We make small components on our own lines and supply school and toy shops. We want a solar and hydraulic robot building kit that makes 12 models from one set; the first is a rover that works its way past obstacles.

1. Volume is 100,000 kits a year. This is a low-priced toy, so cost matters more than finish. Buy in only what our lines can't make.
2. A child of ten builds it and takes it apart for the next model with no glue, no tool beyond a small screwdriver, and no push above 50 N.
3. It runs on direct sun alone, at 1.2 V and 0.4 W, with no battery.
4. The rover rolls at 40 mm/s or more on a level floor in full sun, with a visible waddle.
5. Water power swings its front arms from side to side, to lever it off obstacles. They sweep at least 41 degrees in all, after play, and give 40 N·mm both ways.
6. The child can see the water working, and can refill it without tools.
7. If the arms are held while the motor runs, nothing may burst or come apart.
8. The solar panel tilts by hand through at least 85 degrees to meet the sun, and stays where it is put.
9. The built rover stays within 260 mm long, 130 mm wide and 220 mm high at every setting, over everything that sticks out.
10. It weighs no more than 220 g.
11. It must pass the toy safety rules for its age group, with no lead in any metal.

## Design

**What 0.4 W has to do**

A small coreless motor gives 0.25 mN·m at 6,000 rpm, and 0.55 mN·m stalled on the panel's current. Wheels and arms share it, so torque at the crank shaft decides most of the layout.

The arms need 40 N·mm. The link acts on them with an effective lever of about 26 mm when they point straight ahead, so the piston gives 1.5 N. At the worse end of the sweep the lever falls to 17.5 mm and the piston gives 2.3 N. The crank feels most at mid-stroke, where a piston moves 11 mm per radian:

| Load at the crank | mN·m |
|---|---|
| Wheels and idlers, estimated | 12 |
| Two oiled seals, 2 × 0.25 N × 11 mm | 5.5 |
| Linkage friction, estimated | 3 |
| Arms, 1.5 N × 11 mm | 17 |
| **Total** | **37.5** |

**Choices that the limits settle**

| Choice | Taken | Alternative | Why it loses |
|---|---|---|---|
| Reduction | Crown gear and three spur stages, 242:1 at about 60 %: 36 mN·m | Worm drive of the same ratio, at about 30 % | 18 mN·m, half the need |
| Cylinders | Pump above ram, joined by a rear hose loop | Both in line | 95 mm of pump with its rod out, 73 mm of ram, 92 mm of arms ahead and 4 mm of cross head make 264 mm before any hose; the limit is 260 |
| Return of the arms | Suction through the water | Spring on the ram | It must hold 2.3 N, which the pump also pushes: 25 mN·m more |

Suction is enough: 2.3 N and the seal's 0.25 N on a 7.6 mm bore (45 mm²) take 0.56 bar of the air's 1 bar.

**Gearbox and wheels**

The stages are 8:34, 10:36, 10:36 and 10:44 teeth at module 0.5. At stall the crank shaft gets 79 mN·m, or 7.2 N at the last gear's 11 mm pitch radius. On a 2 mm face that is about 29 MPa at a tooth root, against acetal's 65 at yield; running gives 14, against about 25 in fatigue.

The output gear is moulded on a 3 mm steel hexagon, with a sleeve that runs in both shells. The crank gears press up against this sleeve. A dog at each end lets them go home in one position only, so the two crank pins line up.

Outside, each 24-tooth crank gear drives two 12-tooth idlers, and each idler a 24-tooth wheel gear. All four wheels turn at crank speed: 6,000 / 242 = 25 rpm, or 55 mm/s on 42 mm wheels.

One wheel moulding serves front and rear. Its ribbed side has centred pegs; its hub side has pegs 5.4 mm off centre. The front wheels plug in by the hub side, half a turn apart, and that makes the waddle.

**From crank to arms**

The pistons need a 19.4 mm stroke. A crank pin at 9.7 mm would overhang the 23.4 mm gear disc (9.7 + 2.2 = 11.9 against 11.7 mm). The pin therefore sits at 4.4 mm, and a rocker with arms of 14.9 and 34.2 mm multiplies its motion.

Pump and ram have equal bores, so the strokes match. Each piston stays 3.3 mm short of both ends of its bore, which is 0.15 ml of water to spare.

Crossbar, arms, tie, hands and feeler swing as one frame on an upright pin. The crossbar's ends are raised because they pass over the front wheels: the wheel tops reach 43.9 mm in chassis height and the bar's underside is at 44.8 mm.

**Head and wiring**

Two struts carry the panel on split pegs. Nibs on the pegs click into 16 flutes, one every 22.5 degrees. At rest nothing is strained, so the setting doesn't creep. Two ledges stop the head in its lowest position, where the eyes clear the rockers by 4 mm.

The shells close to 0.7 mm on the 0.9 mm motor leads as strain relief. The leads then loop up with enough slack for the tilt. Their 0.4 mm eyelets push into 0.2 mm gaps between the turns of spring terminals, so the child needs no solder. Unhooking one stops the rover.

**Joints for small hands**

The main holes are 4.5 mm, and stand 8 mm apart in the hitches and where the feeler plugs in. Most push pegs are hexagons whose corners crush slightly in a round hole. Snap barbs catch by 0.3 mm and have 45-degree backs, so pieces pull off again. The cylinders' trunnions drop into seats that open upward, across the load, behind a ramp that works both ways.

**Pieces, materials and processes**

At 100,000 kits, hard tools pay for nearly every piece.

| Pieces | Material | Process | What it asks of the shape |
|---|---|---|---|
| Shells, hitches, wheels, rods, rockers, link, crossbar, tie, feeler, arms, hands, struts, head | ABS | Injection moulding | Mostly 1.6 mm walls, draft, pockets open to one side |
| Gears, pins, collars, clevis, eye mounts | Acetal | Injection moulding | Pins lie in the parting, so barbs need no slide |
| Barrels | Clear polycarbonate | Injection moulding | Slides for bore, waterway and trunnion cores |
| Seal caps | EPDM | Pressed rubber | Parting at a lip's edge; strips off its core |
| Hexagon shaft | Mild steel, lead-free, nickel plated | Sawn bar, tumbled | Plain length |
| Panel pads | Foam | Die cut | Flat |

Bought, with all metal and solder ordered lead-free: motor, leads, panel with terminals, eyelets, silicone oil, 2 mm shaft pin, two 2.2 × 9.5 mm tapping screws, and soft TPU tube, 4.5 mm outside and 2.5 mm inside.

**Assembly and refilling**

1. Lay shafts, gears, motor and hitches in the right shell, close it with the left and drive two screws.
2. Snap on the idlers; press on the crank gears and pivot pins.
3. Press the front frame together on the table, then snap it on its pivot.
4. Add clevis, link, crank rods and rockers.
5. Oil the seals. Fill and join the cylinders under water, with the pump right out and the ram right home, and drop the pair in as one.
6. Build the head on the tray, into which the factory has stuck the panel, and mount it between its struts. Fit the wheels and hook up the leads.

For a refill, the head and struts pull off first, because the struts reach over the pump's trunnions. The cylinders and tube then lift out together.

**Check against the brief**

| Need | Verdict |
|---|---|
| 1. Volume, cost | Moulding suits the volume, but cavities for 400,000 wheels a year and the kit's cost must still be worked out. Whether the buyer's lines can make any bought part is to be asked |
| 2. Built by a child | No glue for the child: two adhesive pads fix the panel in its tray, once for all models. The factory sticks it in, so that the child gets tray and panel as one piece; this adds a little labour to each kit. A pair of pegs takes about 40 N by estimate; to be tested. The crank gears' press on steel, 0.03 mm tight, takes roughly 150 N by the press-fit formula, three times the 50 allowed: it needs narrow crush ribs or a slit hub, and then a test. The rover is laid out; the other 11 models still have to be tried |
| 3. Sun only | Met: 1.2 V × 0.17 A = 0.2 W of the panel's 0.4 W, no battery |
| 4. 40 mm/s, waddle | 55 mm/s by calculation, and front wheels 5.4 mm off centre for the waddle; both to be tested |
| 5. 41 degrees, 40 N·mm | 46 degrees less 5 to 6 of play leaves 41 at best. The pivots' clearances alone take about 2 mm of the 19.4 mm stroke, so it must be lengthened by 1 mm or more. The cylinders have room for that, and it costs about 1 mN·m at the crank. The torque takes 37.5 mN·m against 36 rated and 79 at stall, so the motor slows a little. To be tested |
| 6. Visible water, refill | Met: clear barrels, and snap-in seats that are free once the head and struts are pulled off by hand |
| 7. Held arms | 5 bar near a dead centre gives 0.5 × (5² + 3.8²) / (5² − 3.8²) = 1.9 MPa in the barrel wall, against polycarbonate's 60 or so. The hose should hold about 8 bar; to be tested. Snaps and pins must be checked for the 23 N on each piston |
| 8. Tilt | 96 degrees to the stop and 90 to the last click against 85, met. It stays only at clicks 22.5 degrees apart, which hold about 40 mN·m against 13 of weight, both estimates; to be tested. Staying where it is put is open: the buyer must say if five settings do, or the pivots need friction |
| 9. Size | Met: about 230 × 114 mm, and 195 mm high with the head upright, against 260 × 130 × 220 |
| 10. Mass | 188 g of pieces and about 2 of water make 190 g, 30 under the limit. To be weighed |
| 11. Toy safety | Lead-free shaft chosen; all bought metal and solder is ordered lead-free too; full test to be done |

Weak spots I accept:

- The sweep is uneven, about 31 degrees to one side and 15 to the other.
- A front wheel at its lowest rolls on 26.4 mm against the rear's 21, so the wheels slip.

Two that stay open:

- Single pins join crossbar, arms and tie, so only pin friction keeps that frame square. It must be shown to carry the 40 N·mm, or at least one of the four joints needs a second pin, which makes the frame rigid.
- At their highest, the front wheels leave only 0.9 mm of height under the crossbar's ends. Play on the pivot can take 0.15 × 45 / 8.5 = 0.8 of it, so the ends must go higher.

One I don't accept: the water circuit has no relief valve, so the arms must not be worked by hand, and a child will do it all the same. Before release the link must get a lever of its own on the upright pin, and the crossbar, which carries the link directly in the model that follows, must slip on that lever at 60 to 120 N·mm, without play below that. This is 1.5 to 3 times what the arms must give, and at most 120 / 17.5 = 6.9 N at the piston, or 1.5 bar where the hose may go at 8; the lever's room and its slip must be tested together with the hose.

design.py (build123d, millimetres) builds the pieces and their assembly, and ends with product, the parts list, where each made piece names the folder of its shop programs. Its other words: bodies: what moves as one, the first standing still; joins: how the copies of a body hold; joints: a tree, each at 0 in the pose drawn; flexible: thin and springy; stops: copies that meet at the end of a range; loops: pins that close a linkage; couples: gears, screws, belts and cables; rolls: how it runs on the floor; cables: drawn only; order: each copy with the way it comes from, and how far; show: about six seconds of the product at work; along: threaded on before the wire is fixed; tube: a soft hose that may be pinched shut; wobbles: wheels off centre; slings: cloth or cord fast to two bodies; yearly: how many are made in a year; spec: the ratings, loads, sizes and flows of such a product; turn: leaves its place by turning; drives: what moves each axis; tools: tool points with their payload. Part 1 of 3:

FILE: design.py
"""Solar and hydraulic 12-in-1 construction kit, built as the obstacle-avoiding rover."""
import math

from build123d import *


def polar(radius, angle, about=(0, 0)):
    return about[0] + radius * math.cos(math.radians(angle)), about[1] + radius * math.sin(math.radians(angle))


def bearing(a, b):
    return math.degrees(math.atan2(b[1] - a[1], b[0] - a[0]))


def seen_from(origin, point):
    return point[0] - origin[0], point[1] - origin[1]


def oblong(x0, x1, y0, y1, *radius):
    return [(x0, y0, *radius), (x1, y0, *radius), (x1, y1, *radius), (x0, y1, *radius)]


def apex(a, b, from_a, from_b):
    """The point that lies at these distances from a and b, to the right of the way from a to b."""
    base = math.dist(a, b)
    return polar(from_a, bearing(a, b) - math.degrees(math.acos((base ** 2 + from_a ** 2 - from_b ** 2) / (2 * base * from_a))), a)


# The kit's own system of bars, holes and pins. Points seen from the side are (y, z) on the chassis; forward is -y.
DRAFT, FIT_DRAFT, SHUT_DRAFT = 1, 0.6, 3
WALL = 1.6
HOLE, BAR_W, BAR_T, GRID = 4.5, 7.5, 4.5, 8
SMALL_HOLE = 3
CRUSH = 0.06  # across the ribs of a push fit that a child makes and undoes
FAST_CRUSH = 0.2  # and of one that is made once
SHAFT_TIGHT, HEX_TIGHT = 0.02, 0.03  # on steel shafts, whose pieces are also shut in endways
PLAY, RUN, FINE_RUN = 0.2, 0.15, 0.1  # endways; across a free pivot; across a bearing in the gearbox
AXLE = HOLE - RUN
LEAD_IN = 0.4
PEG_LAND = 2.8  # the length of a peg that grips and has no draft
CORE_D = 2  # the core pin in a peg
COLLAR_D, COLLAR_T, PIN_AF = 6, 2, 4.1  # a pin's collar, and the hexagon of a pin or of a peg that holds alone
PEG_AF = {HOLE: 4, SMALL_HOLE: 2.7}  # of pegs in pairs: their corners bear on 0.15, so a pair goes in or out with about 40 N
# Split pins and studs. A barb's back slopes at 45 degrees, so a pull of about 25 N takes the piece off again
BARB, BARB_W, BARB_L, SPLIT, PRONG_GAP = 0.3, 2, 1.7, 1.2, 1.5
BARB_RISE = HOLE / 2 + BARB - AXLE / 2
STUD_PRONG_L, PIN_PRONG_L = 6.6, 5.2  # up to the barb; they bend by 1.7 % in ABS and 3 % in acetal
JOURNAL_L = 8.5  # of a pivot pin, which is solid for the first 3.6 of it
WINDOW_L = 1  # the opening under a stud's barb
KEYWAY = oblong(0, HOLE / 2 + 0.8, -0.5, 0.5)  # the nick beside some holes

# Wheels and outside gears
REAR_AXLE, FRONT_AXLE, CRANK_AXLE = (4.5, 19.5), (-47, 17.5), (-21.5, 33)
OUTER_M, WHEEL_Z, IDLER_Z, OUTER_SHIFT = 0.9, 24, 12, 0.3
IDLER_REACH = OUTER_M * (WHEEL_Z + IDLER_Z) / 2
REAR_IDLER, FRONT_IDLER = [apex(CRANK_AXLE, axle, IDLER_REACH, IDLER_REACH) for axle in (REAR_AXLE, FRONT_AXLE)]
CASE_X = 14  # half the gearbox's width
IDLER_X, IDLER_L, IDLER_FLANGE_D, IDLER_FLANGE_T, IDLER_BORE_L = CASE_X + PLAY, 6.8, 14.4, 1.3, 6.2
GEAR_X, GEAR_TEETH_L, GEAR_DISC_D = CASE_X + COLLAR_T + 0.1, 5.6, 23.4
GEAR_DRUM_D, GEAR_L = 20, 11.4
WHEEL_D, TREAD_W, TREAD_R, GROOVES, GROOVE_W, GROOVE_DEEP, GROOVE_END = 42, 11, 2.5, 48, 1.4, 0.9, 1.6
HUB_D, HUB_H, HUB_CHAMFER, HUB_MOAT, HUB_HOLE, GUSSET_H = 24, 5.5, 1, 1.5, 3.6, 7.5
WHEEL_PEGS, WHEEL_PEG_L, ECCENTRIC, PEG_TURN = 14, 5.4, 5.4, -45  # the hub's pegs are off centre, those on the ribs are centred
WHEEL_RIB, WHEEL_BOSS_D, GUSSET_R, DIAMOND = 1.1, 3.6, 10.5, 13

# Gear train: 34 / 8 x 3.6 x 3.6 x 4.4 = 242 to 1
INNER_M, PINION_Z, SPUR_Z, OUTPUT_Z, INNER_SHIFT = 0.5, 10, 36, 44, 0.3
MOTOR_Z, MOTOR_SHIFT, CROWN_Z, CROWN_FACE, CROWN_TOOTH_H = 8, 0.3, 34, 1.1, 1.15
BACKLASH, DEDENDUM = 0.16, 1.35  # of a module; the backlash is that of a pair
LONG_ADDENDUM = 1.1  # keeps the contact ratio over 1.1 with the centres 0.2 apart; the bearings' play opens them by 0.13
STAGE, LAST_STAGE = INNER_M * (PINION_Z + SPUR_Z) / 2, INNER_M * (PINION_Z + OUTPUT_Z) / 2
LAY_POST = REAR_IDLER  # behind the idler's stud, where its pinion stays 1.6 clear of the output gear's tips
LAY_SHAFT = apex(LAY_POST, CRANK_AXLE, STAGE, LAST_STAGE)
SPUR_T, PINION_L, LAY_BOSS_D = 2, 3.6, 4.1
CROWN_X, CROWN_T, CROWN_PLAY, FIRST_X, SECOND_X, OUTPUT_X = -4.2, 1.4, 0.05, 0.4, 3.6, 6.6  # the tooth force keeps the crown on its thrust boss
SHAFT_D, SHAFT_L, SHAFT_X = 2, 20, -8.2  # ISO 2338 pin
HEX_AF, HEX_L, HEX_LEAD_IN, HEX_TURN = 3, 47, 3.8, 30  # stock 3 mm hexagon bar, with a flat toward the crank pins
# The output gear is moulded on the hexagon with a sleeve, which runs in both shells and which the crank gears are pressed against.
SLEEVE_D, SLEEVE_X, JOURNAL_D, BEARING_X, HUB_X = 7, 10.7, 5.4, 11, CASE_X + PLAY
DOG_W, DOG_L = 2, 1.5  # on each end of the sleeve: the crank gears go home in one position only, so their pins are in line
MOTOR_D, MOTOR_L, MOTOR_SHAFT_D, MOTOR_SHAFT_L, MOTOR_SLOPE = 8, 13, 1, 5, -15
MOTOR_PINION_L, MOTOR_COLLAR_L, MOTOR_SQUEEZE = 3, 1.2, 0.08
MOTOR_REACH = INNER_M * CROWN_Z / 2 + MOTOR_SHAFT_L - MOTOR_PINION_L / 2
LEAD_D, LEAD_OFFSET, LEAD_GRIP = 0.9, 1.4, 0.7  # the shells close to LEAD_GRIP on the leads, as their strain relief
MOTOR_FACE = polar(MOTOR_REACH, MOTOR_SLOPE, LAY_SHAFT)
CRADLE_RIBS, CRADLE_W, RIB = (2.2, 9), 10.4, 1.2
SCREWS, SCREW_D, SCREW_L, SCREW_PILOT, SCREW_SEAT = ((-35, 19), (3, 39)), 2.2, 9.5, 1.8, 3
DOWELS, CHIN_PEG, AXLE_BOSS_D = ((-45, 28), (-0.5, 13.4)), (-59.5, 15.5), 8.6
DOWEL_PLAY = (0.3, 0.15)  # the round shaft locates the shells, so the far dowel has room for their shrinkage

# Gearbox shells: corners are (y, z) or (y, z, radius)
CASE = [(-67.5, 37.3, 1), (-67.5, 20, 7), (-58, 9.7, 3), (-40, 11, 10), (-22, 8.7, 10), (19, 8.7, 14), (19, 46, 10), (21.5, 56, 10), (26.5, 75.8, 4.5), (13.5, 75.8, 6),
        (-4, 58.5, 4), (-13, 51.5, 3), (-15, 47.5), (-31, 47.5), (-33, 49, 2), (-52.5, 49, 4.2), (-52.5, 37.3)]
CASE_ROOM = [(-66, 35.9), (-66, 20.6, 5.5), (-57.3, 11.2, 1.5), (-40, 12.5, 11), (-22, 10.2, 8.5), (17.5, 10.2, 12.5),
             (17.5, 45, 1), (-27.4, 45, 2), (-35.4, 38.5, 1), (-51, 38.5), (-51, 35.9)]
CASE_TOP = [(-58, 40), (-36, 40), (-28.1, 46.4), (32, 46.4), (32, 85), (-58, 85)]  # the gap between the two ears, and between the two towers
EAR_X, TOWER_X, TOWER_FACE_X, TOWER_PAD_X = 9, 11.5, 17, 21.1
TOWER_GAP = [(-20, 47), (31, 47), (31, 84), (-20, 84)]
TOWER_FOOT = [(-75, 0), (35, 0), (35, 44.5), (-13.5, 44.5, 2), (-13.5, 60), (-75, 60)]  # all that lies below the tower's raised face
PAD_FOOT = [(-75, 0), (35, 0), (35, 68), (23, 64), (13, 57.5, 3), (3.5, 57.5, 2), (5.5, 68), (5.5, 85), (-75, 85)]  # and below the pad for the strut
TOWER_POCKET = [(-11.5, 47.8), (17.6, 47.8), (20, 56), (22.8, 67.6), (17.4, 67.6), (17.4, 74.2), (14.4, 74.2), (-3, 57.2)]
PAD_POCKET = [(5.6, 59.1), (12.6, 59.1), (22, 65.4), (22.4, 67.4), (17.2, 67.4), (17.2, 74), (14.6, 74), (7, 66.8)]
EAR_POCKET = [(-43.5, 42), (-35.5, 42), (-32.8, 43.8), (-32.8, 47.4), (-43.5, 47.4)]
NOSE_X, NOSE_STEP, NOSE_FLOOR = 10, -52, 20.5
NOSE_PEGS, NOSE_PEG_X, NOSE_RIBS = ((-57, 34), (-64, 34), (-64, 26)), 15, (30, 22)
CHIN_SLOT = [(-70, 20.5), (-64, 9), (-59.5, 15), (-63, 20.5)]
CHIN_X = 4.5
BELLY_Z, BELLY_LUG_H = CASE[4][1], 1
BELLY_LUG = ((-11, -9.6, 2.4), (-10, -3, 1.2), (-3.4, -2, 2.4))  # the three bars of an I across the seam: from y, to y, half width
EAR_HOLE, SPARE_HOLE, SPARE_SOCKETS, SOCKET_X = (-48.5, 44.8), (8.5, 31.5), ((-22, 14.5), (-8.5, 49)), 22
HITCH_W, HITCH_L = 8, 20  # from its outer hole to its pegs
TAIL_HITCH = (11, 36.5)

# Crank, rockers and cylinders
CRANK_R, CRANK_ANGLE = 4.4, 28  # set near mid-stroke, so that the arms sweep both ways from straight
CRANK_PIN = polar(CRANK_R, CRANK_ANGLE, CRANK_AXLE)
CRANK_FACE_X, CRANK_PIN_L = 24, 7.8
ROCKER_PIVOT, ROD_PIN, CROSS_HEAD = (-37, 45.5), (-25.5, 55), (-54.8, 74.7)
ROD_L = math.dist(CRANK_PIN, ROD_PIN)
ROD_X, ROD_T, ROD_BORE_L, ROD_NECK_T, ROD_W, ROD_PIN_L = CRANK_FACE_X + PLAY, 7.8, 6.2, 6.4, 9.4, 6
ROCKER_X, ROCKER_FACE_X, ROCKER_HEAD_X, ROCKER_BORE_X = 18.5, 25, 11.6, 23
OUTRIGGER_INNER_X, OUTRIGGER_X, OUTRIGGER_BOSS_X = ROD_X + ROD_NECK_T + PLAY, 35, 35.6
ROCKER_PLATE = [(-1.5, -5.6, 3.6), (4, -3.4, 3.6), (3.4, 11, 12), (-0.5, 18.5, 6), (-11.5, 27), (-19, 22), (-14.5, 16.5, 4)]
ROCKER_POCKET = [(-3.5, 4), (2.1, 4), (1.6, 11), (-1.8, 17.5), (-7.6, 21.9), (-14.8, 19.2), (-12.8, 16.8)]
ROCKER_HEAD = [(-11.5, 23.5), (-13.8, 25.6), (-14.3, 33.4, 0.8), (-15.8, 34.4), (-23, 30, 0.6), (-30, 25.5, 3.4), (-27.5, 18.8, 3.4), (-17, 20.4)]
ROCKER_HEAD_POCKET = [(-21.2, 21.1), (-17.8, 21.6), (-17.8, 25.6), (-21, 25.6)]
# A claw opens upward, across the load. Its rear jaw, which bears only the suction, is slit free and springs over the cross head
CLAW_MOUTH = [(-2.05, 0), (-2.05, 1.3), (-3.6, 5.5), (2.6, 5.5), (2, 1.3), (2, 0)]
CLAW_SLIT = oblong(HOLE / 2 - 1, HOLE / 2, -4.8, -0.6)
ROCKER_EYE = (-24.6, 23.9)
OUTRIGGER = [(2.2, 11.5), (6.5, 10), (10.5, 4.5, 3.6), (17.2, 7.8, 3.6), (8, 21.3, 6), (-1, 17.3)]
OUTRIGGER_FACET = ((5, 17.8), 100, 2.5)  # where its top is bevelled, toward what angle, and how steeply
OUTRIGGER_POCKET = [(3.2, 12.9), (6, 13.5), (8.6, 16.2), (6.6, 17.2), (1.2, 16.2)]
ROD_ROOM = [(5.2, -4), (24, -4), (24, 15), (9, 15, 2), (6.2, 11.5, 2)]
PUMP_PIVOT, RAM_PIVOT = (21, 71.3), (13, 54)
SEAT_D, RAM_LIFT = 8.6, 7.6  # the boss of the ram's seat, and the height of its way in from behind
SEAT_RAMP = (2, 3.1, 3.3, 4.7)  # over a seat's middle: foot, crest and foot of the ramp that a trunnion rides over, going in or out
PUMP_CATCH, RAM_CATCH = 0.7, 0.4  # a tower gives 9 N/mm at the pump and 50 at the ram, so these come out with about 17 and 37 N
PUMP_SLOPE = bearing(CROSS_HEAD, PUMP_PIVOT)
BARREL_D, BORE, BARREL_L, BORE_END = 10, 7.6, 45.5, 4
BORE_LEAD_IN = 0.5  # gathers the seal cap's front lip
TRUNNION_D, TRUNNION_X, TRUNNION_END = 7, TOWER_X - PLAY, TOWER_FACE_X - WALL - PLAY
NIPPLE_D, NIPPLE_FROM, NIPPLE_TO, WATERWAY = 3, 5.5, 11.5, 1.2
HOSE_BARB_D, HOSE_BARB_L = 3.5, 2.4  # stretches the tube's 2.5 mm bore
LUG_W, LUG_FROM, LUG_L = 2.4, 1.5, 2.6
GUIDE_D, GUIDE_L, GUIDE_T, GUIDE_PAD_X = 12.6, 5.7, 1.5, 7.2
GUIDE_WINDOW = oblong(-LUG_W / 2 - 0.1, LUG_W / 2 + 0.1, LUG_FROM - 0.1, LUG_FROM + LUG_L + 0.1)
COLLAR_CLIP = 0.4
# Filled with the pump right out and the ram right home, both pistons stay 3.3 short of their ends at the crank's dead centres: 0.15 ml of water to spare.
STEM_W, STEM_RIB, DISC_PITCH, DISC_T, PUMP_CAP_AT, RAM_CAP_AT = 5, 1.3, 6.8, 1.3, 49.3, 39.6
CAP_L, CAP_BAND_D, CAP_SEAT_D = 7.4, 7.1, 4.2
LIP_D, LIP_L, LIP_ROOT_T, LIP_TIP_T, LIP_EDGE = 8.2, 1.9, 0.85, 0.6, 0.12
KNOB_D, KNOB_NECK_D, KNOB_NECK_L, KNOB_L = 5.2, 3.6, 1.5, 2.7  # the bore keeps the cap from spreading over the knob, so suction can't pull it off
CROSS_BAR_D, CROSS_CAP_D, CROSS_END_X = 6.4, 7, 23.4
CROSS_POCKETS = ((-3, 3), (4.2, 10.2), (-10.2, -4.2))
TUBE_D, TUBE_BORE, TUBE_FREE = 4.5, 2.5, NIPPLE_TO + 2
TUBE_LOOP = [(-2.5, 52, 74), (-9, 74.5, 76.5), (-6.5, 86, 62.5), (1, 78, 47.5), (3, 52, 49.5)]  # 150 long, bent to three diameters at least

# Sweep: the tie joins the two arms, so crossbar, arms, hands and feeler swing as one frame. Points seen from above are (x, y).
RAM_HEAD_Y, RAM_HEAD_W, RAM_HEAD_H, RAM_HEAD_L, FORK_L = -48.7, 7.4, 7, 8, 11
CLEVIS_X, CLEVIS_POST_D, CLEVIS_PLATE, CLEVIS_TOP, CLEVIS_TAB = 11.5, 3.4, 1.3, 10.4, 11
SWEEP_PIVOT, CROSSBAR_Y = (0, -72), -69
CROSSBAR_Z, CROSSBAR_LOW_Z, CROSSBAR_BOSS = 44.8, 38, 3.5
CROSSBAR_DIP, CROSSBAR_RAMP = 14.5, 6.5
CROSSBAR_RISE = CROSSBAR_Z - CROSSBAR_LOW_Z
CROSSBAR_UNDERSIDE = [(-60, CROSSBAR_RISE), (-CROSSBAR_DIP - CROSSBAR_RAMP - 4, CROSSBAR_RISE), (-CROSSBAR_DIP - 4, 0),
                      (CROSSBAR_DIP + 4, 0), (CROSSBAR_DIP + CROSSBAR_RAMP + 4, CROSSBAR_RISE), (60, CROSSBAR_RISE)]
STEM_HOLES = (-78, -86)
LINK_PIN, SHOULDER, ELBOW, WRIST = (24.6, CROSSBAR_Y), (47.7, CROSSBAR_Y), (14.5, -103.2), (16.7, -115.2)
LINK_Z = CROSSBAR_Z + BAR_T + COLLAR_T + PLAY
LINK_W, LINK_L, LINK_ANGLE = 6.4, 27, -74.5
CLEVIS_WINDOW = oblong(-2.2, 2.2, 1.6 - CLEVIS_TAB, -5)
LINK_POST = (CLEVIS_X, RAM_HEAD_Y)
LINK_CLIP_ANGLE = 210  # the way its claw opens, across the line of force
THROAT, KEY_PLAY = 0.3, 0.08  # the claw narrows by so much a side; flats let the post through it at one angle only
ARM_Z = CROSSBAR_Z + BAR_T + CROSSBAR_BOSS + COLLAR_T
ARM = [(46.1, -63.9, 3.6), (24.5, -96), (21, -98), (10.3, -99.6, 3), (11.3, -118.6, 2), (17.5, -119.8), (26.6, -114.5), (43.4, -89.5), (45.2, -80), (53, -67.8, 3.6)]
ARM_HOLES = ((42.6, -76.2), (30.7, -94), (21.5, -108.3))
ARM_POCKETS = ([(39, -79), (32, -89.8), (37, -96), (41.8, -89), (43.3, -80.6)],
               [(26, -96.8), (19.3, -100.2), (19.3, -103.8), (25.3, -105.8), (26.8, -111), (34.5, -99.5)])
HAND_Z, HAND_TURN, WRIST_H, FINGER_PITCH, FINGERS = ARM_Z + BAR_T + COLLAR_T, -38.5, 7.5, 7, 3
HAND = [(3.1, 4.1), (-1.4, 4.1), (-5, 0), (-2, -10.3), (2.3, -11.7), (2.3, -16), (1.2, -19.6), (1.2, -27), (12, -27), (12, -7.1)]
FINGER = [(9.7, 12), (-16, 12), (-16, -36.9), (6.6, -21), (9.7, -16)]
FINGER_CHAMFER, FINGER_BAND, FINGER_FACET, FINGER_TAPER = 2.6, 2.7, 2.2, (-19.8, -25)
HAND_BOTTOM = WRIST_H - FINGERS * FINGER_PITCH
PALM = [(-8, 8), (-8, -19), (4.2, -19), (6, -15.3), (6, -4.6), (14, -5), (14, 8)]
PALM_POCKET = [(-1.8, -4), (-0.6, -9), (3.9, -10.5), (3.9, -15.2), (5.8, -15.2), (5.8, -4.9), (4, -4)]
FEELER_L, FEELER_T, FEELER_W, FEELER_BLOCK = 55, 2.6, (6.4, 4.2), (15.5, 6.6, 3.6)
FEELER_UNDERSIDE = [(10, 3.6), (-4, 3.6), (-11.5, 7.6), (-40, 9.7), (-60, 9.7)]  # (y, z) from its pegs: it climbs over the tie

# Studs and openings of the shells: a stud is (where, turn of its barbs, x of its barbs), an opening (corners, depth)
STUDS = [(REAR_IDLER, 90, IDLER_X + IDLER_BORE_L + PLAY), (FRONT_IDLER, 90, IDLER_X + IDLER_BORE_L + PLAY), (ROCKER_PIVOT, 0, ROCKER_BORE_X + PLAY)]
HITCH_Z = CROSSBAR_LOW_Z - PLAY - COLLAR_T - BAR_T / 2
NOSE_HITCH = (SWEEP_PIVOT[1] + HITCH_L, HITCH_Z)
LEAD_EXIT = polar(MOTOR_L + 4, MOTOR_SLOPE, MOTOR_FACE)
RIM_NOTCHES = [(oblong(-72, NOSE_HITCH[0] + 3.5, HITCH_Z - BAR_T / 2 - 0.15, HITCH_Z + BAR_T / 2 + 0.25), HITCH_W / 2 + 0.1),
               (oblong(TAIL_HITCH[0] - 3.5, 24, TAIL_HITCH[1] - BAR_T / 2 - 0.15, TAIL_HITCH[1] + BAR_T / 2 + 0.15), HITCH_W / 2 + 0.1),
               (oblong(LEAD_EXIT[0] - 3, 24, LEAD_EXIT[1] - 2.6, LEAD_EXIT[1] + 2.6), LEAD_GRIP / 2), (CHIN_SLOT, CHIN_X)]

# Head: points are (y, z) from its pivot, with the panel level
STRUT_PEGS, STRUT_TUBE, STRUT_HOLE, STRUT_STUB, HEAD_PIVOT = ((10.5, 63.5), (14.9, 70.6)), (21.7, 81.5), (32.5, 93.5), (25.8, 78), (13.5, 112.2)
STRUT = [(5.2, 61.6, 3.6), (12.2, 57.6, 3.6), (27.5, 75), (36, 85, 2), (37, 98, 2), (28, 109.3, 2), (13.5, 117.5, 3.6), (8, 111, 3.6), (22, 101.8), (24.8, 96.9), (24.6, 93.4)]
STRUT_POCKET = [(15.5, 73.5), (19, 70), (26.3, 76.2), (34.5, 85.7), (35.4, 97.5), (27, 108), (19, 112.5), (16.5, 107.3), (23.2, 102.9), (26.4, 97.2), (26.1, 92.8)]
STRUT_X, STRUT_T, STRUT_TOP_X, STRUT_TOP_T, STRUT_TUBE_X, STRUT_STUB_X, RING = 21.5, 5.5, 31.5, 5.5, 9.5, 33.5, 0.4
STRUT_INNER = [(STRUT_X, 99.2), (STRUT_TOP_X, 105)]  # (x, z) of the knees
STRUT_OUTER = [(STRUT_X + STRUT_T, 96.9), (STRUT_TOP_X + STRUT_TOP_T, 101.8)]
STRUT_RIB = [(24.2, 83.2), (24.8, 82.2), (31.2, 86.1), (29, 102.2), (19.4, 109.6), (18.6, 108.6), (27.9, 101.5), (30, 86.7)]
STRUT_FACET = ((23.5, 101.8), -37, 0.6)  # where the outer knee is bevelled, toward what angle, and how steeply
HEAD_TILT = 7
HEAD_STOP, HEAD_STOP_T = [(-1.2, 0), (5, 0), (11, -5.4), (-1.2, -2.2)], 3.2  # the gusseted ledge that the tray's spare peg comes down on, from the peg's underside
TRAY_X, TRAY_FRONT, TRAY_BACK, TRAY_H, TRAY_FLOOR, TRAY_WALL = 29.7, -67.3, 9.4, 5, 1.5, 1.9
KEEL = [(-58, 0), (-56.5, -3.8), (-47, -10.2, 3), (-28, -9.4, 60), (-8, -3.8, 10), (3.5, -3.2, 2), (5.5, 0)]
HEAD_PEG_L, PEG_RING_T, TRAY_CHIN = 5, 0.8, 1.4
# Each pivot is a split peg whose two nibs click into flutes in the strut. At rest nothing is strained, so the setting doesn't creep
HEAD_PIVOT_L, NIB, NIB_L, FLUTES = 6.6, 0.18, 1.6, 16
FLUTES_END_X = TRAY_X + HEAD_PIVOT_L + PLAY
FRAME_X, FRAME_RAIL_X, FRAME_BAR_Y, FRAME_GAP, FRAME_BEVEL = 31.3, 25.5, -2.6, 3, 0.7
FRAME_SIDE = [(10, 5), (10, 9), (-3, 9.4), (-44, 13, 90), (-60.7, 10, 6), (-66.6, 6), (-66.6, 0.9), (-63, -1.7), (-42, -1.7), (-33.2, 5)]
FRAME_PEGS, FRAME_TAB, TAB_SIZE = ((5.5, 5.2), (25.4, 5.2)), (28.7, -57.5), (1.4, 3.6)
PANEL_W, PANEL_L, PANEL_T, PANEL_Y, CELL_W, CELL_L, GRID_LINES = 55, 64, 2.5, -33.2, 49, 60, 25
PAD_SIZE, PAD_T, PAD_X = (12, 36), 1, 14
SPRING_D, SPRING_WIRE, SPRING_PITCH, SPRING_TURNS, SPRING_AT = 3.6, 0.4, 0.6, 9.5, (14, 3.2, 3.9)
SPRING_TAIL = 9  # soldered to the panel's back for half its length
EYELET_D, EYELET_T, EYELET_L = 4.2, 0.4, 15
EYELET_LEAN = math.degrees(math.atan2(SPRING_PITCH / 2, SPRING_D - SPRING_WIRE))  # it lies along the coils
LEAD_NOTCH = oblong(SPRING_AT[0] - 2.3, SPRING_AT[0] + 2.3, SPRING_AT[1] + SPRING_D / 2, TRAY_BACK + 1)  # through frame and tray, right up to the spring
# The slack of the two leads, which lets the head tilt
LEAD_LOOPS = {1: [(7, 30, 34), (7, 37, 60), (6, 57, 80), (7, 64, 96), (11, 52, 116)],
              -1: [(-7, 30, 34), (-7, 25, 50), (-6.5, 33, 74), (-6, 60, 94), (-10, 56, 114)]}
EYE_AT, EYE_D, EYE_T, PUPIL_D, PUPIL_SEAT, PUPIL_H, PUPIL_SKIRT, PUPIL_RIM = (17.5, -78.8, -8.4), 23.3, 5.5, 15, 3.8, 5.2, 1.9, 0.6
EYE_BOSS_L, EYE_EAR, EAR_D, EAR_T, LID_PEG_D, MOUNT_LEG, MOUNT_STUB = 11.4, 13.5, 4.8, 3, 2.5, 4.5, 7.5
LID_D, LID_CENTRE, LID_EDGE, LID_BACK, LID_FRONT, WINK = 25, 5, 7.5, -6.4, 2.1, -19
MOUNT_Y = EYE_AT[1] + EYE_BOSS_L + MOUNT_LEG


def outline(corners, plane=Plane.XY):
    """A face through corners (x, y), of which those given as (x, y, radius) are rounded."""
    area = sum(a[0] * b[1] - a[1] * b[0] for a, b in zip(corners, [*corners[1:], corners[0]]))
    with BuildSketch(plane) as sketch:
        Polygon(*[corner[:2] for corner in corners][::1 if area > 0 else -1], align=None)
        for x, y, radius in (corner for corner in corners if len(corner) == 3):
            fillet(sketch.vertices().sort_by_distance((x, y, 0))[0], radius)
    return sketch.sketch


def moved_to(origin, corners):
    return [(*seen_from(origin, corner), *corner[2:]) for corner in corners]


class Slab(BasePartObject):
    """An outline extruded from z0 to z1; its sides lean in by the draft."""

    def __init__(self, corners, z0, z1, lean=DRAFT, rotation=(0, 0, 0), mode=Mode.ADD):
        with BuildPart(mode=Mode.PRIVATE) as slab:
            extrude(outline(corners, Plane.XY.offset(z0)), amount=z1 - z0)
            if lean:
                sides = [face for face in slab.faces() if abs(face.normal_at().Z) < 0.5]
                draft(sides, Plane((0, 0, z0), z_dir=(0, 0, z1 - z0)), lean)
        super().__init__(slab.part, rotation=rotation, mode=mode)


class Turned(BasePartObject):
    """A profile (radius, z) revolved about Z."""

    def __init__(self, profile, rotation=(0, 0, 0), mode=Mode.ADD):
        with BuildPart(mode=Mode.PRIVATE) as turned:
            revolve(outline(profile, Plane.XZ), Axis.Z)
        super().__init__(turned.part, rotation=rotation, mode=mode)


class Post(Turned):
    """A round boss or hole from z0 to z1, which narrows by the draft."""

    def __init__(self, d, z0, z1, lean=DRAFT, rotation=(0, 0, 0), mode=Mode.ADD):
        super().__init__([(0, z0), (d / 2, z0), (d / 2 - abs(z1 - z0) * math.tan(math.radians(lean)), z1), (0, z1)], rotation, mode)


class Bore(Turned):
    """A pin hole without draft from z0 to z1, with a lead-in at z0; a deep one may lean in past the seat of its pin."""

    def __init__(self, d, z0, z1, lead=0.3, rotation=(0, 0, 0), lean=0):
        way, seat = math.copysign(1, z1 - z0), PEG_LAND
        wall = [(d / 2, z0 + way * seat), (d / 2 - (abs(z1 - z0) - seat) * math.tan(math.radians(lean)), z1)] if lean else [(d / 2, z1)]
        super().__init__([(0, z0), (d / 2 + lead, z0), (d / 2, z0 + way * lead), *wall, (0, z1)], rotation, Mode.SUBTRACT)


class StudBore(Turned):
    """The bore of what turns on a stud: a lead-in at z0, and the stud's draft up to z1."""

    def __init__(self, z0, z1):
        mouth = HOLE / 2 + (z1 - z0) * math.tan(math.radians(FIT_DRAFT))
        super().__init__([(0, z0), (mouth + LEAD_IN, z0), (mouth, z0 + LEAD_IN), (HOLE / 2, z1), (0, z1)], mode=Mode.SUBTRACT)


class Peg(Turned):
    """A round peg of its hole's size: a land, then draft and a lead-in."""

    def __init__(self, d, z0, z1, rotation=(0, 0, 0), ease=0.08):
        r, way = d / 2, math.copysign(1, z1 - z0)
        land = z0 + way * min(PEG_LAND, abs(z1 - z0) - 2 * LEAD_IN)
        super().__init__([(0, z0), (r, z0), (r, land), (r - ease, z1 - way * LEAD_IN), (r - LEAD_IN, z1), (0, z1)], rotation)


class HexEnd(BasePartObject):
    """A hexagon peg for a round hole: its corners are crush ribs, and its flats give them room."""

    def __init__(self, z0, z1, rotation=(0, 0, 0), hole=HOLE, flats=None):
        with BuildPart(mode=Mode.PRIVATE) as end:
            Peg(hole + CRUSH, z0, z1, ease=CRUSH)
            Slab(hexagon(flats or PEG_AF[hole]), z0, z1, FIT_DRAFT, mode=COMMON)
        super().__init__(end.part, rotation=rotation)


class RibbedBore(BasePartObject):
    """A polygon hole for a round peg, with a lead-in at z0: its flats are crush ribs, and its corners give them room."""

    def __init__(self, d, z0, z1, ribs, crush, lead=0.3):
        corner = (d - crush) / 2 / math.cos(math.pi / ribs)
        with BuildPart(mode=Mode.PRIVATE) as bore:
            Slab([(*polar(corner, 360 * (k + 0.5) / ribs), d / 5) for k in range(ribs)], z0, z1, 0)
            Post(d + 2 * lead, z0, z0 + math.copysign(lead + crush, z1 - z0), 45)
        super().__init__(bore.part, mode=Mode.SUBTRACT)


class Teeth(BasePartObject):
    """An involute spur gear of 20 degrees from z0 to z1, with a tooth on +X."""

    def __init__(self, module, count, shift, z0, z1, addendum=1):
        pressure, pitch = math.radians(20), module * count / 2
        base, root, tip = pitch * math.cos(pressure), pitch - module * (DEDENDUM - shift), pitch + module * (addendum + shift)

        def half(radius):
            roll = math.acos(base / radius)
            return math.degrees((math.pi / 2 + 2 * shift * math.tan(pressure) - BACKLASH / 2) / count + math.tan(pressure) - pressure - math.tan(roll) + roll)

        foot = max(root, base)
        flank = [(radius, half(radius)) for radius in (foot, (foot + tip) / 2, tip)]
        edges, step = [], 360 / count
        for tooth in (k * step for k in range(count)):
            for way in (-1, 1):
                edges.append(Edge.make_three_point_arc(*[polar(r, tooth + way * a) for r, a in flank]))
                if root < foot:
                    edges.append(Edge.make_line(polar(root, tooth + way * half(foot)), polar(foot, tooth + way * half(foot))))
            edges.append(Edge.make_three_point_arc(*[polar(tip, tooth + way * half(tip)) for way in (-1, 0, 1)]))
            edges.append(Edge.make_three_point_arc(*[polar(root, tooth + a) for a in (half(foot), step / 2, step - half(foot))]))
        super().__init__(Solid.extrude(Face(Wire(edges)).moved(Pos(0, 0, z0)), (0, 0, z1 - z0)))


ALONG_X, ALONG_MINUS_X, ALONG_Y = (0, 90, 0), (0, -90, 0), (-90, 0, 0)  # turns that lay a feature's Z along another axis
SUB, COMMON = Mode.SUBTRACT, Mode.INTERSECT


def hexagon(across_flats):
    return [polar(across_flats / math.sqrt(3), 60 * k) for k in range(6)]


def barbed_axle(z0, barb_z, lean=0):
    """An axle from z0 with a barb toward +X and -X, whose back starts to rise at barb_z; its draft makes it thicker toward the root."""
    root, crest, tip = AXLE / 2 + (barb_z - z0) * math.tan(math.radians(lean)), HOLE / 2 + BARB, barb_z + BARB_L
    with BuildPart() as axle:
        Turned([(0, barb_z), (AXLE / 2, barb_z), (crest, barb_z + BARB_RISE), (crest, barb_z + BARB_RISE + 0.2), (AXLE / 2 - 0.2, tip), (0, tip)])
        Slab(oblong(-4, 4, -BARB_W / 2, BARB_W / 2), barb_z, tip, 0, mode=COMMON)
        Turned([(0, z0), (root, z0), (AXLE / 2, barb_z + BARB_RISE), (AXLE / 2 - LEAD_IN, tip), (0, tip)])
    return axle.part


def prong_gap(root, tip, lean=0):
    """The slot between two prongs that stand along Z, with a round root."""
    half, wider = PRONG_GAP / 2, (tip - root) * math.tan(math.radians(lean))
    with BuildPart() as gap:
        extrude(outline([(-half, root, half - 0.05), (half, root, half - 0.05), (half + wider, tip), (-half - wider, tip)], Plane.XZ), amount=COLLAR_D, both=True)
    return gap.part


# Gearbox. Pieces that lie along the rover's side have X to the rear, Y up and Z outward.
def stud_windows(barb_x):
    """The room under a stud's two barbs, down through the wall; its roof forms their sloping backs."""
    crest_x, floor = barb_x + BARB_RISE + 0.05, CASE_X - WALL - 0.5
    with BuildPart() as windows:
        for way in (1, -1):
            Slab(oblong(way * 1.2, way * (AXLE / 2 + WINDOW_L), -BARB_W / 2, BARB_W / 2), crest_x, floor, -SHUT_DRAFT)
        Turned([(0, floor), (AXLE / 2 - 0.12, floor), (AXLE / 2 - 0.03, barb_x + 0.02), (HOLE / 2 + BARB + 0.1, crest_x + 0.1), (0, crest_x + 0.1)], mode=SUB)
    return windows.part


def make_stud(barb_x):
    """A split stud with a barb on each prong. What turns on it has the same draft, so the play is even."""
    with BuildPart() as stud:
        add(barbed_axle(CASE_X - WALL, barb_x, FIT_DRAFT))
        add(prong_gap(barb_x - STUD_PRONG_L, barb_x + BARB_L, FIT_DRAFT), mode=SUB)
    return stud.part


def case_room():
    with BuildPart() as room:
        Slab(CASE_ROOM, 0, CASE_X - WALL)
        Slab(oblong(-75, NOSE_STEP + WALL, NOSE_FLOOR - WALL, 45), CASE_X - WALL, NOSE_X - WALL, mode=SUB)
    return room.part


def case_gap():
    with BuildPart() as gap:
        Slab(CASE_TOP, 0, EAR_X, SHUT_DRAFT)
        Slab(TOWER_GAP, EAR_X, TOWER_X, SHUT_DRAFT)
    return gap.part


def tower_ways():
    """The ways to the trunnions' seats. These open upward, across the load; the towers spring apart as a trunnion's end rides over the ramp."""
    floor, w = TOWER_FACE_X - WALL, HOLE / 2 - 0.05
    with BuildPart() as ways:
        for pivot, catch in ((PUMP_PIVOT, PUMP_CATCH), (RAM_PIVOT, RAM_CATCH)):
            with BuildPart(mode=Mode.PRIVATE) as way_down:
                Slab(oblong(0, SEAT_RAMP[-1] + 0.8, -w, w), floor, TOWER_X, -SHUT_DRAFT)
                extrude(outline(list(zip(SEAT_RAMP, (floor, TRUNNION_END - catch, TRUNNION_END - catch, floor))), Plane.XZ), amount=HOLE, both=True, mode=SUB)
            with Locations(Pos(*pivot) * Rot(0, 0, 90)):
                add(way_down.part)
        with Locations((RAM_PIVOT[0], RAM_PIVOT[1] + RAM_LIFT)):
            Slab(oblong(4, 14, -2.5, 2.5), floor, TOWER_X, -SHUT_DRAFT)
    return ways.part


def make_shell(left):
    floor, tower_floor, pad_floor = CASE_X - WALL, TOWER_FACE_X - WALL, TOWER_PAD_X - WALL
    with BuildPart() as shell:
        Slab(CASE, TOWER_PAD_X, 0, -DRAFT)
        Slab(PAD_FOOT, TOWER_PAD_X, TOWER_FACE_X, mode=SUB)
        Slab(TOWER_FOOT, TOWER_FACE_X, CASE_X, mode=SUB)
        Slab(oblong(-75, NOSE_STEP, NOSE_FLOOR, 39), CASE_X, NOSE_X, mode=SUB)
        add([case_gap(), case_room()], mode=SUB)
        Slab(EAR_POCKET, EAR_X, floor, mode=SUB)
        Slab(TOWER_POCKET, TOWER_X, tower_floor, mode=SUB)
        Slab(PAD_POCKET, tower_floor, pad_floor, mode=SUB)

        # Ribs, pegs and sockets for the kit's other models
        for y0, y1, half in BELLY_LUG:
            Slab(oblong(y0, y1, BELLY_Z - BELLY_LUG_H, BELLY_Z + 0.5), 0, half)
        for z in NOSE_RIBS:
            Slab(oblong(-66.5, NOSE_STEP + 0.5, z - 0.55, z + 0.55), NOSE_X, CASE_X - 0.3)
        with Locations(*NOSE_PEGS):
            Peg(HOLE, NOSE_X, NOSE_PEG_X)
            Post(CORE_D + 0.3, NOSE_X - WALL, NOSE_PEG_X - 1.2, mode=SUB)
        with Locations(CHIN_PEG):
            Peg(SMALL_HOLE, CASE_X, GEAR_X - 0.3)
        for at, foot in zip(SPARE_SOCKETS, (CASE_X, TOWER_FACE_X)):
            with Locations(at):
                Post(BAR_W, foot, SOCKET_X)
                Bore(HOLE, SOCKET_X, foot, lean=DRAFT)
        with Locations(EAR_HOLE):
            Bore(HOLE, CASE_X, EAR_X, lean=DRAFT)

        # Towers: pegs for the strut, and seats that the trunnions snap into
        with Locations(*STRUT_PEGS):
            HexEnd(TOWER_PAD_X, TOWER_PAD_X + BAR_T)
            Post(CORE_D + 0.3, pad_floor, TOWER_PAD_X + BAR_T - 1.2, mode=SUB)
        with Locations(RAM_PIVOT):
            Post(SEAT_D, tower_floor, TOWER_X)
        for pivot, foot in ((PUMP_PIVOT, pad_floor), (RAM_PIVOT, tower_floor)):
            with Locations(pivot):
                Post(HOLE + 0.05, TOWER_X, foot, FIT_DRAFT, mode=SUB)
        add(tower_ways(), mode=SUB)

        # Inside: motor cradle, bearings and the bosses that join the shells
        with BuildPart():
            with Locations(Pos(*MOTOR_FACE) * Rot(0, 0, MOTOR_SLOPE)):
                for rib in CRADLE_RIBS:
                    Slab(oblong(rib - RIB / 2, rib + RIB / 2, -CRADLE_W / 2, CRADLE_W / 2), 0, floor, -FIT_DRAFT)
                Post(MOTOR_D - MOTOR_SQUEEZE, 0, MOTOR_L, 0, rotation=ALONG_X, mode=SUB)  # the screws squeeze the can between the ribs, and the gripped leads keep it from turning
                for stop in [(MOTOR_L + 0.1, MOTOR_L + 2.2), (-RIB, -0.1)][:1 if left else 2]:
                    Slab(oblong(*stop, -2, 2), floor, MOTOR_D / 2 - 1.1, FIT_DRAFT)
        for at, boss, lean in ((REAR_AXLE, AXLE_BOSS_D, 0), (FRONT_AXLE, AXLE_BOSS_D, 0), (SPARE_HOLE, BAR_W, DRAFT)):
            with Locations(at):
                Post(boss, floor, CASE_X - BAR_T - 0.5)
                Bore(HOLE, CASE_X, CASE_X - BAR_T - 0.5, lean=lean)
        with Locations(CRANK_AXLE):
            Post(JOURNAL_D + 2 * WALL, floor, BEARING_X)
            Bore(JOURNAL_D + FINE_RUN, BEARING_X, CASE_X)
        with Locations(LAY_SHAFT):
            end = SECOND_X + SPUR_T + PINION_L + PLAY if left else CROWN_PLAY - CROWN_X
            Post(4.8, floor, end)
            Bore(SHAFT_D + FINE_RUN / 2 if left else SHAFT_D - SHAFT_TIGHT, end, SHAFT_X + SHAFT_L + 0.4 if left else -SHAFT_X)
        with Locations(LAY_POST):
            end = FIRST_X + SPUR_T + PINION_L + PLAY
            if left:
                Post(LAY_BOSS_D, floor, end, FIT_DRAFT)
                Bore(SHAFT_D + FINE_RUN, end, end + 2.8)
            else:
                Post(LAY_BOSS_D - 0.6, floor, PLAY - FIRST_X, FIT_DRAFT)  # passes the crown's rim
                Turned([(0, PLAY - FIRST_X), (SHAFT_D / 2, PLAY - FIRST_X), (SHAFT_D / 2, -end - 2), (SHAFT_D / 2 - 0.3, -end - 2.4), (0, -end - 2.4)])
        with BuildPart():
            with Locations(NOSE_HITCH, TAIL_HITCH):
                Post(SMALL_HOLE + 2.5, floor, HITCH_W / 2 + 0.1)
            Slab(oblong(-75, NOSE_STEP + 0.8, NOSE_FLOOR, 45), floor, NOSE_X - 0.8, mode=SUB)
        for at, depth in ((NOSE_HITCH, NOSE_X - WALL), (TAIL_HITCH, floor)):
            with Locations(at):
                Bore(SMALL_HOLE, HITCH_W / 2 + 0.1, depth, lean=DRAFT)
        for at, play in zip(DOWELS, DOWEL_PLAY):
            with Locations(at):
                Post(4.4, floor, 0, FIT_DRAFT)
                if left:
                    Post(SHAFT_D - play, 0, -2.5, 2)
                else:
                    Bore(SHAFT_D, 0, 6, lean=DRAFT)
        with Locations(*SCREWS):
            if left:
                Post(7, floor, 0)
                Post(4.8, CASE_X, SCREW_SEAT, FIT_DRAFT, mode=SUB)
                Post(SCREW_D + 0.2, 0, SCREW_SEAT, 0, mode=SUB)
            else:
                Post(5, floor, 0)
                Bore(SCREW_PILOT, 0, SCREW_L - SCREW_SEAT + 1.5, lean=FIT_DRAFT)
        for corners, depth in RIM_NOTCHES:
            Slab(corners, depth, 0, -SHUT_DRAFT, mode=SUB)

        for at, turn, barb_x in STUDS:
            with Locations(Pos(*at) * Rot(0, 0, turn)):
                add(make_stud(barb_x))
                add(stud_windows(barb_x), mode=SUB)
        if not left:
            mirror(about=Plane.XY, mode=Mode.REPLACE)
    return shell.part


def make_left_shell():
    return make_shell(True)


def make_right_shell():
    return make_shell(False)


def make_hitch():
    """A plate with upright holes, held between the shells by two pegs."""
    with BuildPart() as hitch:
        for way in (1, -1):
            Slab([(-HITCH_W / 2, -4, 3.9), (HITCH_W / 2, -4, 3.9), (HITCH_W / 2, HITCH_L + 3), (-HITCH_W / 2, HITCH_L + 3)], 0, way * BAR_T / 2)
            Slab(oblong(-2.4, 2.4, GRID + 4, HITCH_L + 1.4), way * BAR_T / 2, way * WALL / 2, mode=SUB)
        with Locations((0, 0), (0, GRID)):
            Bore(HOLE, BAR_T / 2, -BAR_T / 2)
        with Locations((0, HITCH_L)):
            for way in (1, -1):
                HexEnd(HITCH_W / 2 - 0.1, HITCH_W / 2 + 4, (0, way * 90, 90), SMALL_HOLE)
    return hitch.part


def make_motor():
    with BuildPart() as can:
        Turned([(0, -MOTOR_L + 0.4), (MOTOR_D / 2 - 0.5, -MOTOR_L + 0.4), (MOTOR_D / 2 - 0.5, -MOTOR_L), (MOTOR_D / 2, -MOTOR_L),
                (MOTOR_D / 2, 0, 0.4), (1.25, 0), (1.25, 0.5), (0, 0.5)])
        with Locations((0, LEAD_OFFSET), (0, -LEAD_OFFSET)):
            Post(LEAD_D + 0.2, -MOTOR_L + 0.4, -MOTOR_L - 0.6, 0)  # solder posts
        Post(MOTOR_SHAFT_D + 0.06, 0.5, 2 - MOTOR_L, 0, mode=SUB)
    return can.part


def make_motor_shaft():
    with BuildPart() as shaft:
        Post(MOTOR_SHAFT_D, 2.2 - MOTOR_L, MOTOR_SHAFT_L, 0)
        chamfer(shaft.edges().group_by(Axis.Z)[-1], 0.1)
    return shaft.part


def make_motor_pinion():
    with BuildPart() as pinion:
        Teeth(INNER_M, MOTOR_Z, MOTOR_SHIFT, 0, MOTOR_PINION_L, addendum=0.95)
        Post(5.3, 0, -MOTOR_COLLAR_L)
        RibbedBore(MOTOR_SHAFT_D, -MOTOR_COLLAR_L, MOTOR_PINION_L, ribs=4, crush=FAST_CRUSH / 2, lead=0.2)
    return pinion.part


def make_crown_gear():
    pitch = INNER_M * CROWN_Z / 2
    inner, outer, top = pitch - 0.2 * CROWN_FACE, pitch + 0.8 * CROWN_FACE, CROWN_T + CROWN_TOOTH_H
    with BuildPart() as gear:
        Post(2 * outer + 0.2, CROWN_T, 0)
        tooth = extrude(outline([(-0.58, CROWN_T), (0.58, CROWN_T), (0.1, top), (-0.1, top)], Plane.YZ.offset(inner)),
                        amount=outer - inner, mode=Mode.PRIVATE)
        with PolarLocations(0, CROWN_Z):
            add(tooth)
        Teeth(INNER_M, PINION_Z, INNER_SHIFT, CROWN_T, SECOND_X - RUN - CROWN_X)
        Bore(SHAFT_D + FINE_RUN, 0, SECOND_X - CROWN_X)
    return gear.part


def make_compound_gear():
    with BuildPart() as gear:
        Teeth(INNER_M, SPUR_Z, -INNER_SHIFT, 0, SPUR_T, LONG_ADDENDUM)
        Teeth(INNER_M, PINION_Z, INNER_SHIFT, SPUR_T, SPUR_T + PINION_L)
        Bore(SHAFT_D + FINE_RUN, 0, SPUR_T + PINION_L)
    return gear.part


def output_gear_body():
    """Gear, sleeve and dogs, without the room for the shaft. The origin is in the middle of the gearbox, and the dogs point the way of the crank pins."""
    journal = JOURNAL_D / 2
    with BuildPart() as gear:
        Teeth(INNER_M, OUTPUT_Z, -INNER_SHIFT, OUTPUT_X, OUTPUT_X + SPUR_T, LONG_ADDENDUM)
        for way in (1, -1):
            Post(SLEEVE_D, OUTPUT_X, way * SLEEVE_X, FIT_DRAFT)
            Turned([(0, way * SLEEVE_X), (journal, way * SLEEVE_X), (journal, way * HUB_X), (0, way * HUB_X)])
            with BuildPart():
                Slab(oblong(1, journal, -DOG_W / 2, DOG_W / 2), way * HUB_X, way * (HUB_X + DOG_L), 5)
                Post(JOURNAL_D - 0.1, way * HUB_X, way * (HUB_X + DOG_L), 5, mode=COMMON)
    return gear.part


def make_output_gear():
    with BuildPart() as gear:
        add(output_gear_body())
        add(make_hex_shaft(), rotation=(0, 0, HEX_TURN), mode=SUB)
    return gear.part


def make_hex_shaft():
    with BuildPart() as shaft:
        with BuildSketch():
            RegularPolygon(HEX_AF / 2, 6, major_radius=False)
        extrude(amount=HEX_L / 2, both=True)
    return shaft.part


def make_round_shaft():
    with BuildPart() as shaft:
        Post(SHAFT_D, 0, SHAFT_L, 0)
        chamfer(shaft.edges().filter_by(GeomType.CIRCLE), 0.2)
    return shaft.part


def make_screw():
    with BuildPart() as screw:
        Turned([(0, -SCREW_L), (0.2, -SCREW_L), (SCREW_D / 2, 1.76 - SCREW_L), (SCREW_D / 2, 0), (2.1, 0), (2.1, 1.06), (1.4, 1.83), (0, 1.83)])
        for turn in (0, 90):
            Slab(oblong(-1.1, 1.1, -0.25, 0.25), 1.83, 0.85, 5, rotation=(0, 0, turn), mode=SUB)
    return screw.part


# Outside gears, wheels and rockers
def make_crank_gear():
    disc_z, face_z, hub_z = GEAR_TEETH_L, CRANK_FACE_X - GEAR_X, HUB_X - GEAR_X
    with BuildPart() as gear:
        Teeth(OUTER_M, WHEEL_Z, -OUTER_SHIFT, 0, disc_z)
        Turned([(0, disc_z), (GEAR_DISC_D / 2, disc_z), (GEAR_DISC_D / 2 - 0.05, face_z, 0.5), (0, face_z)])
        Post(15.6, 0, face_z - WALL, mode=SUB)
        Post(7.8, face_z - WALL, hub_z)
        with Locations((CRANK_R, 0)):
            Post(AXLE, face_z + CRANK_PIN_L, face_z, -FIT_DRAFT)
            chamfer(gear.edges().group_by(Axis.Z)[-1], LEAD_IN)
            Slab(oblong(-3, 3, -SPLIT / 2, SPLIT / 2), face_z + 3.5, face_z + CRANK_PIN_L, -FIT_DRAFT, mode=SUB)
        Slab(hexagon(HEX_AF - HEX_TIGHT), hub_z, face_z, 0, (0, 0, HEX_TURN), SUB)
        Slab(hexagon(HEX_AF + PLAY), face_z, face_z - 3, rotation=(0, 0, HEX_TURN), mode=SUB)
        Post(HEX_LEAD_IN, hub_z, hub_z + 0.45, 45, mode=SUB)
        Slab(oblong(0, JOURNAL_D / 2 + PLAY, -DOG_W / 2 - 0.1, DOG_W / 2 + 0.1), hub_z, hub_z + DOG_L + 0.8, mode=SUB)  # for the sleeve's dog and the gate's scar on it
    return gear.part


def make_idler():
    with BuildPart() as idler:
        Post(IDLER_FLANGE_D, IDLER_FLANGE_T, 0)
        Teeth(OUTER_M, IDLER_Z, OUTER_SHIFT, IDLER_FLANGE_T, IDLER_L, addendum=0.85)
        StudBore(0, IDLER_BORE_L)
        Post(6.2, IDLER_L, IDLER_BORE_L, mode=SUB)
    return idler.part


def make_wheel_gear():
    flange = GEAR_TEETH_L + WALL
    with BuildPart() as gear:
        Teeth(OUTER_M, WHEEL_Z, -OUTER_SHIFT, 0, GEAR_TEETH_L)
        Post(GEAR_DISC_D, GEAR_TEETH_L, flange)
        Post(GEAR_DRUM_D, flange, GEAR_L)
        chamfer(gear.edges().group_by(Axis.Z)[-1], 0.5)
        with BuildPart(mode=SUB):
            Post(GEAR_DRUM_D - 2 * WALL - 0.4, 0, GEAR_L - WALL)
            Post(BAR_W + 0.4, GEAR_L - WALL, 0, rotation=(0, 0, 90), mode=SUB)
            Slab(oblong(-2.8, 2.8, -12, 12), GEAR_L - WALL, GEAR_L - WHEEL_PEG_L - 1.6, mode=SUB)
        Bore(HOLE, 0, JOURNAL_L)
        Post(5.6, GEAR_L, JOURNAL_L, mode=SUB)
        with Locations((0, WHEEL_PEGS / 2), (0, -WHEEL_PEGS / 2)):
            Bore(SMALL_HOLE, GEAR_L, GEAR_L - WHEEL_PEG_L - 0.3, lean=DRAFT)
    return gear.part

def make_wheel():
    r, hub_top, half = WHEEL_D / 2, TREAD_W + HUB_H, WHEEL_PEGS / 2
    rib_pegs, hub_pegs = [polar(half, PEG_TURN + turn) for turn in (0, 180)], [(-ECCENTRIC, way * half) for way in (1, -1)]
    moat, web = HUB_D / 2 + HUB_MOAT, TREAD_W - 3
    with BuildPart() as wheel:
        Turned([(r - 2.2, 0), (r, 0), (r - 0.12, TREAD_W, TREAD_R), (moat, TREAD_W), (moat - 0.05, web), (HUB_D / 2, web), (HUB_D / 2 - 0.12, hub_top - HUB_CHAMFER),
                (HUB_D / 2 - HUB_CHAMFER, hub_top), (0, hub_top), (0, hub_top - WALL), (HUB_D / 2 - 2.4, hub_top - WALL), (HUB_D / 2 - WALL, hub_top - 2.4),
                (HUB_D / 2 - WALL + 0.15, web - WALL), (moat + 1.3, web - WALL), (moat + 1.4, TREAD_W - WALL), (r - 2.4, TREAD_W - WALL, 1)])
        with PolarLocations(0, GROOVES):
            Slab(oblong(r - GROOVE_DEEP, r + 1, -GROOVE_W / 2, GROOVE_W / 2), GROOVE_END, TREAD_W, -FIT_DRAFT, mode=SUB)

        # The open side: a diamond of ribs with spokes to the rim, and gussets up to the two centred pegs
        with BuildPart():
            with Locations(Rot(0, 0, PEG_TURN)):
                Slab([(half + 1.2, 0), (0, DIAMOND), (-half - 1.2, 0), (0, -DIAMOND)], -GUSSET_H, hub_top, -FIT_DRAFT)
                Slab([(half - 0.1, 0), (0, DIAMOND - 2), (0.1 - half, 0), (0, 2 - DIAMOND)], -GUSSET_H, hub_top, FIT_DRAFT, mode=SUB)
                for turn, start in ((0, half), (180, half), (90, DIAMOND - 1), (270, DIAMOND - 1)):
                    Slab(oblong(start, r - 1.5, -WHEEL_RIB / 2, WHEEL_RIB / 2), -GUSSET_H, hub_top, -FIT_DRAFT, rotation=(0, 0, turn))
                for turn in (50, 130, 230, 310):
                    Slab(oblong(7.2, r - 1.5, -WHEEL_RIB / 2, WHEEL_RIB / 2), 0.4, hub_top, -FIT_DRAFT, rotation=(0, 0, turn))
            with BuildPart(mode=COMMON):
                Turned([(0, 0.4), (r - 1.6, 0.4), (r - 1.6, TREAD_W - 1), (moat + 0.7, TREAD_W - 1), (moat + 0.7, web - 0.8), (HUB_D / 2 - 0.8, web - 0.8),
                        (HUB_D / 2 - 0.8, hub_top - 1.6), (HUB_D / 2 - 1.6, hub_top - 0.8), (0, hub_top - 0.8)])
                with Locations(*rib_pegs):
                    Turned([(0, 0.4), (GUSSET_R, 0.4), (WHEEL_BOSS_D / 2 - 0.2, 0.3 - GUSSET_H), (0, 0.3 - GUSSET_H)])
        with PolarLocations(half, 2, PEG_TURN):
            Post(WHEEL_BOSS_D, -GUSSET_H, hub_top - 1.2, -FIT_DRAFT)
            HexEnd(-GUSSET_H, -GUSSET_H - WHEEL_PEG_L, hole=SMALL_HOLE)
            Post(1.1, -GUSSET_H - WHEEL_PEG_L, -GUSSET_H - 2, mode=SUB)
        with Locations(*hub_pegs):
            HexEnd(hub_top, hub_top + WHEEL_PEG_L, hole=SMALL_HOLE)
            Post(1.1, hub_top + WHEEL_PEG_L, hub_top + 2, mode=SUB)
        Post(HUB_HOLE, hub_top, hub_top - WALL, mode=SUB)
    return wheel.part


def make_crank_rod():
    """X runs from the eye on the crank pin to the split pin in the rocker."""
    w, neck, step = ROD_W / 2, 3.4, ROD_L - 5.5
    with BuildPart() as rod:
        Slab([(-w, -w, w - 0.1), (ROD_L - 8, -w, 12), (ROD_L + neck, -neck + 0.2, neck - 0.3),
              (ROD_L + neck, neck - 0.2, neck - 0.3), (ROD_L - 8, w, 12), (-w, w, w - 0.1)], 0, ROD_T)
        Slab(oblong(step, ROD_L + 6, -8, 8), ROD_T, ROD_NECK_T, 20, mode=SUB)
        Slab(oblong(3.8, step - 1.4, WALL - w, w - WALL, 1), 0, ROD_T - WALL, mode=SUB)
        Slab(oblong(step, ROD_L + 1.8, -2, 2, 1), 0, ROD_NECK_T - WALL, mode=SUB)
        StudBore(0, ROD_BORE_L)
        Post(6, ROD_T, ROD_BORE_L, mode=SUB)
        with Locations((ROD_L, 0)):
            Post(AXLE, ROD_NECK_T + ROD_PIN_L, ROD_NECK_T, -FIT_DRAFT)
            chamfer(rod.edges().group_by(Axis.Z)[-1], LEAD_IN)
            Slab(oblong(-3, 3, -SPLIT / 2, SPLIT / 2), ROD_NECK_T + 2.5, ROD_NECK_T + ROD_PIN_L, -FIT_DRAFT, mode=SUB)
    return rod.part


def make_rocker(left):
    claw, pin = seen_from(ROCKER_PIVOT, CROSS_HEAD), seen_from(ROCKER_PIVOT, ROD_PIN)
    with BuildPart() as rocker:
        Slab(ROCKER_PLATE, ROCKER_X, ROCKER_FACE_X)
        top = [edge for edge in rocker.edges().group_by(Axis.Z)[-1] if edge.center().Y > 23.5]
        chamfer(top, 3)
        with BuildPart():
            Slab(OUTRIGGER, ROCKER_X, OUTRIGGER_X)
            at, toward, slope = OUTRIGGER_FACET
            split(bisect_by=Plane((*at, OUTRIGGER_X), z_dir=(*polar(slope, toward), 1)), keep=Keep.BOTTOM)
        with Locations(pin):
            Post(BAR_W, OUTRIGGER_INNER_X, OUTRIGGER_BOSS_X)
        Slab(ROD_ROOM, OUTRIGGER_INNER_X, ROCKER_X, -SHUT_DRAFT, mode=SUB)
        Slab(ROCKER_HEAD, ROCKER_X, ROCKER_HEAD_X)
        Slab(ROCKER_POCKET, ROCKER_X, ROCKER_FACE_X - WALL, mode=SUB)
        Slab(ROCKER_HEAD_POCKET, ROCKER_HEAD_X, ROCKER_X - 1.2, mode=SUB)
        Slab(OUTRIGGER_POCKET, ROCKER_X, OUTRIGGER_X - WALL, mode=SUB)
        Post(7, ROCKER_X, CASE_X + PLAY)
        StudBore(CASE_X + PLAY, ROCKER_BORE_X)
        Post(5.7, ROCKER_FACE_X, ROCKER_BORE_X, mode=SUB)
        with Locations(pin):
            StudBore(OUTRIGGER_INNER_X, OUTRIGGER_BOSS_X)
        with Locations(ROCKER_EYE):
            Post(HOLE + 1.2, ROCKER_X, ROCKER_X - 1, mode=SUB)
            Post(HOLE, ROCKER_X - 1, ROCKER_HEAD_X, -FIT_DRAFT, mode=SUB)
        with Locations(claw):
            Post(HOLE, ROCKER_X, ROCKER_HEAD_X, -FIT_DRAFT, mode=SUB)
            for corners in (CLAW_MOUTH, CLAW_SLIT):
                Slab(corners, ROCKER_X, ROCKER_HEAD_X, -FIT_DRAFT, mode=SUB)
        if not left:
            mirror(about=Plane.XY, mode=Mode.REPLACE)
    return rocker.part


def make_left_rocker():
    return make_rocker(True)


def make_right_rocker():
    return make_rocker(False)
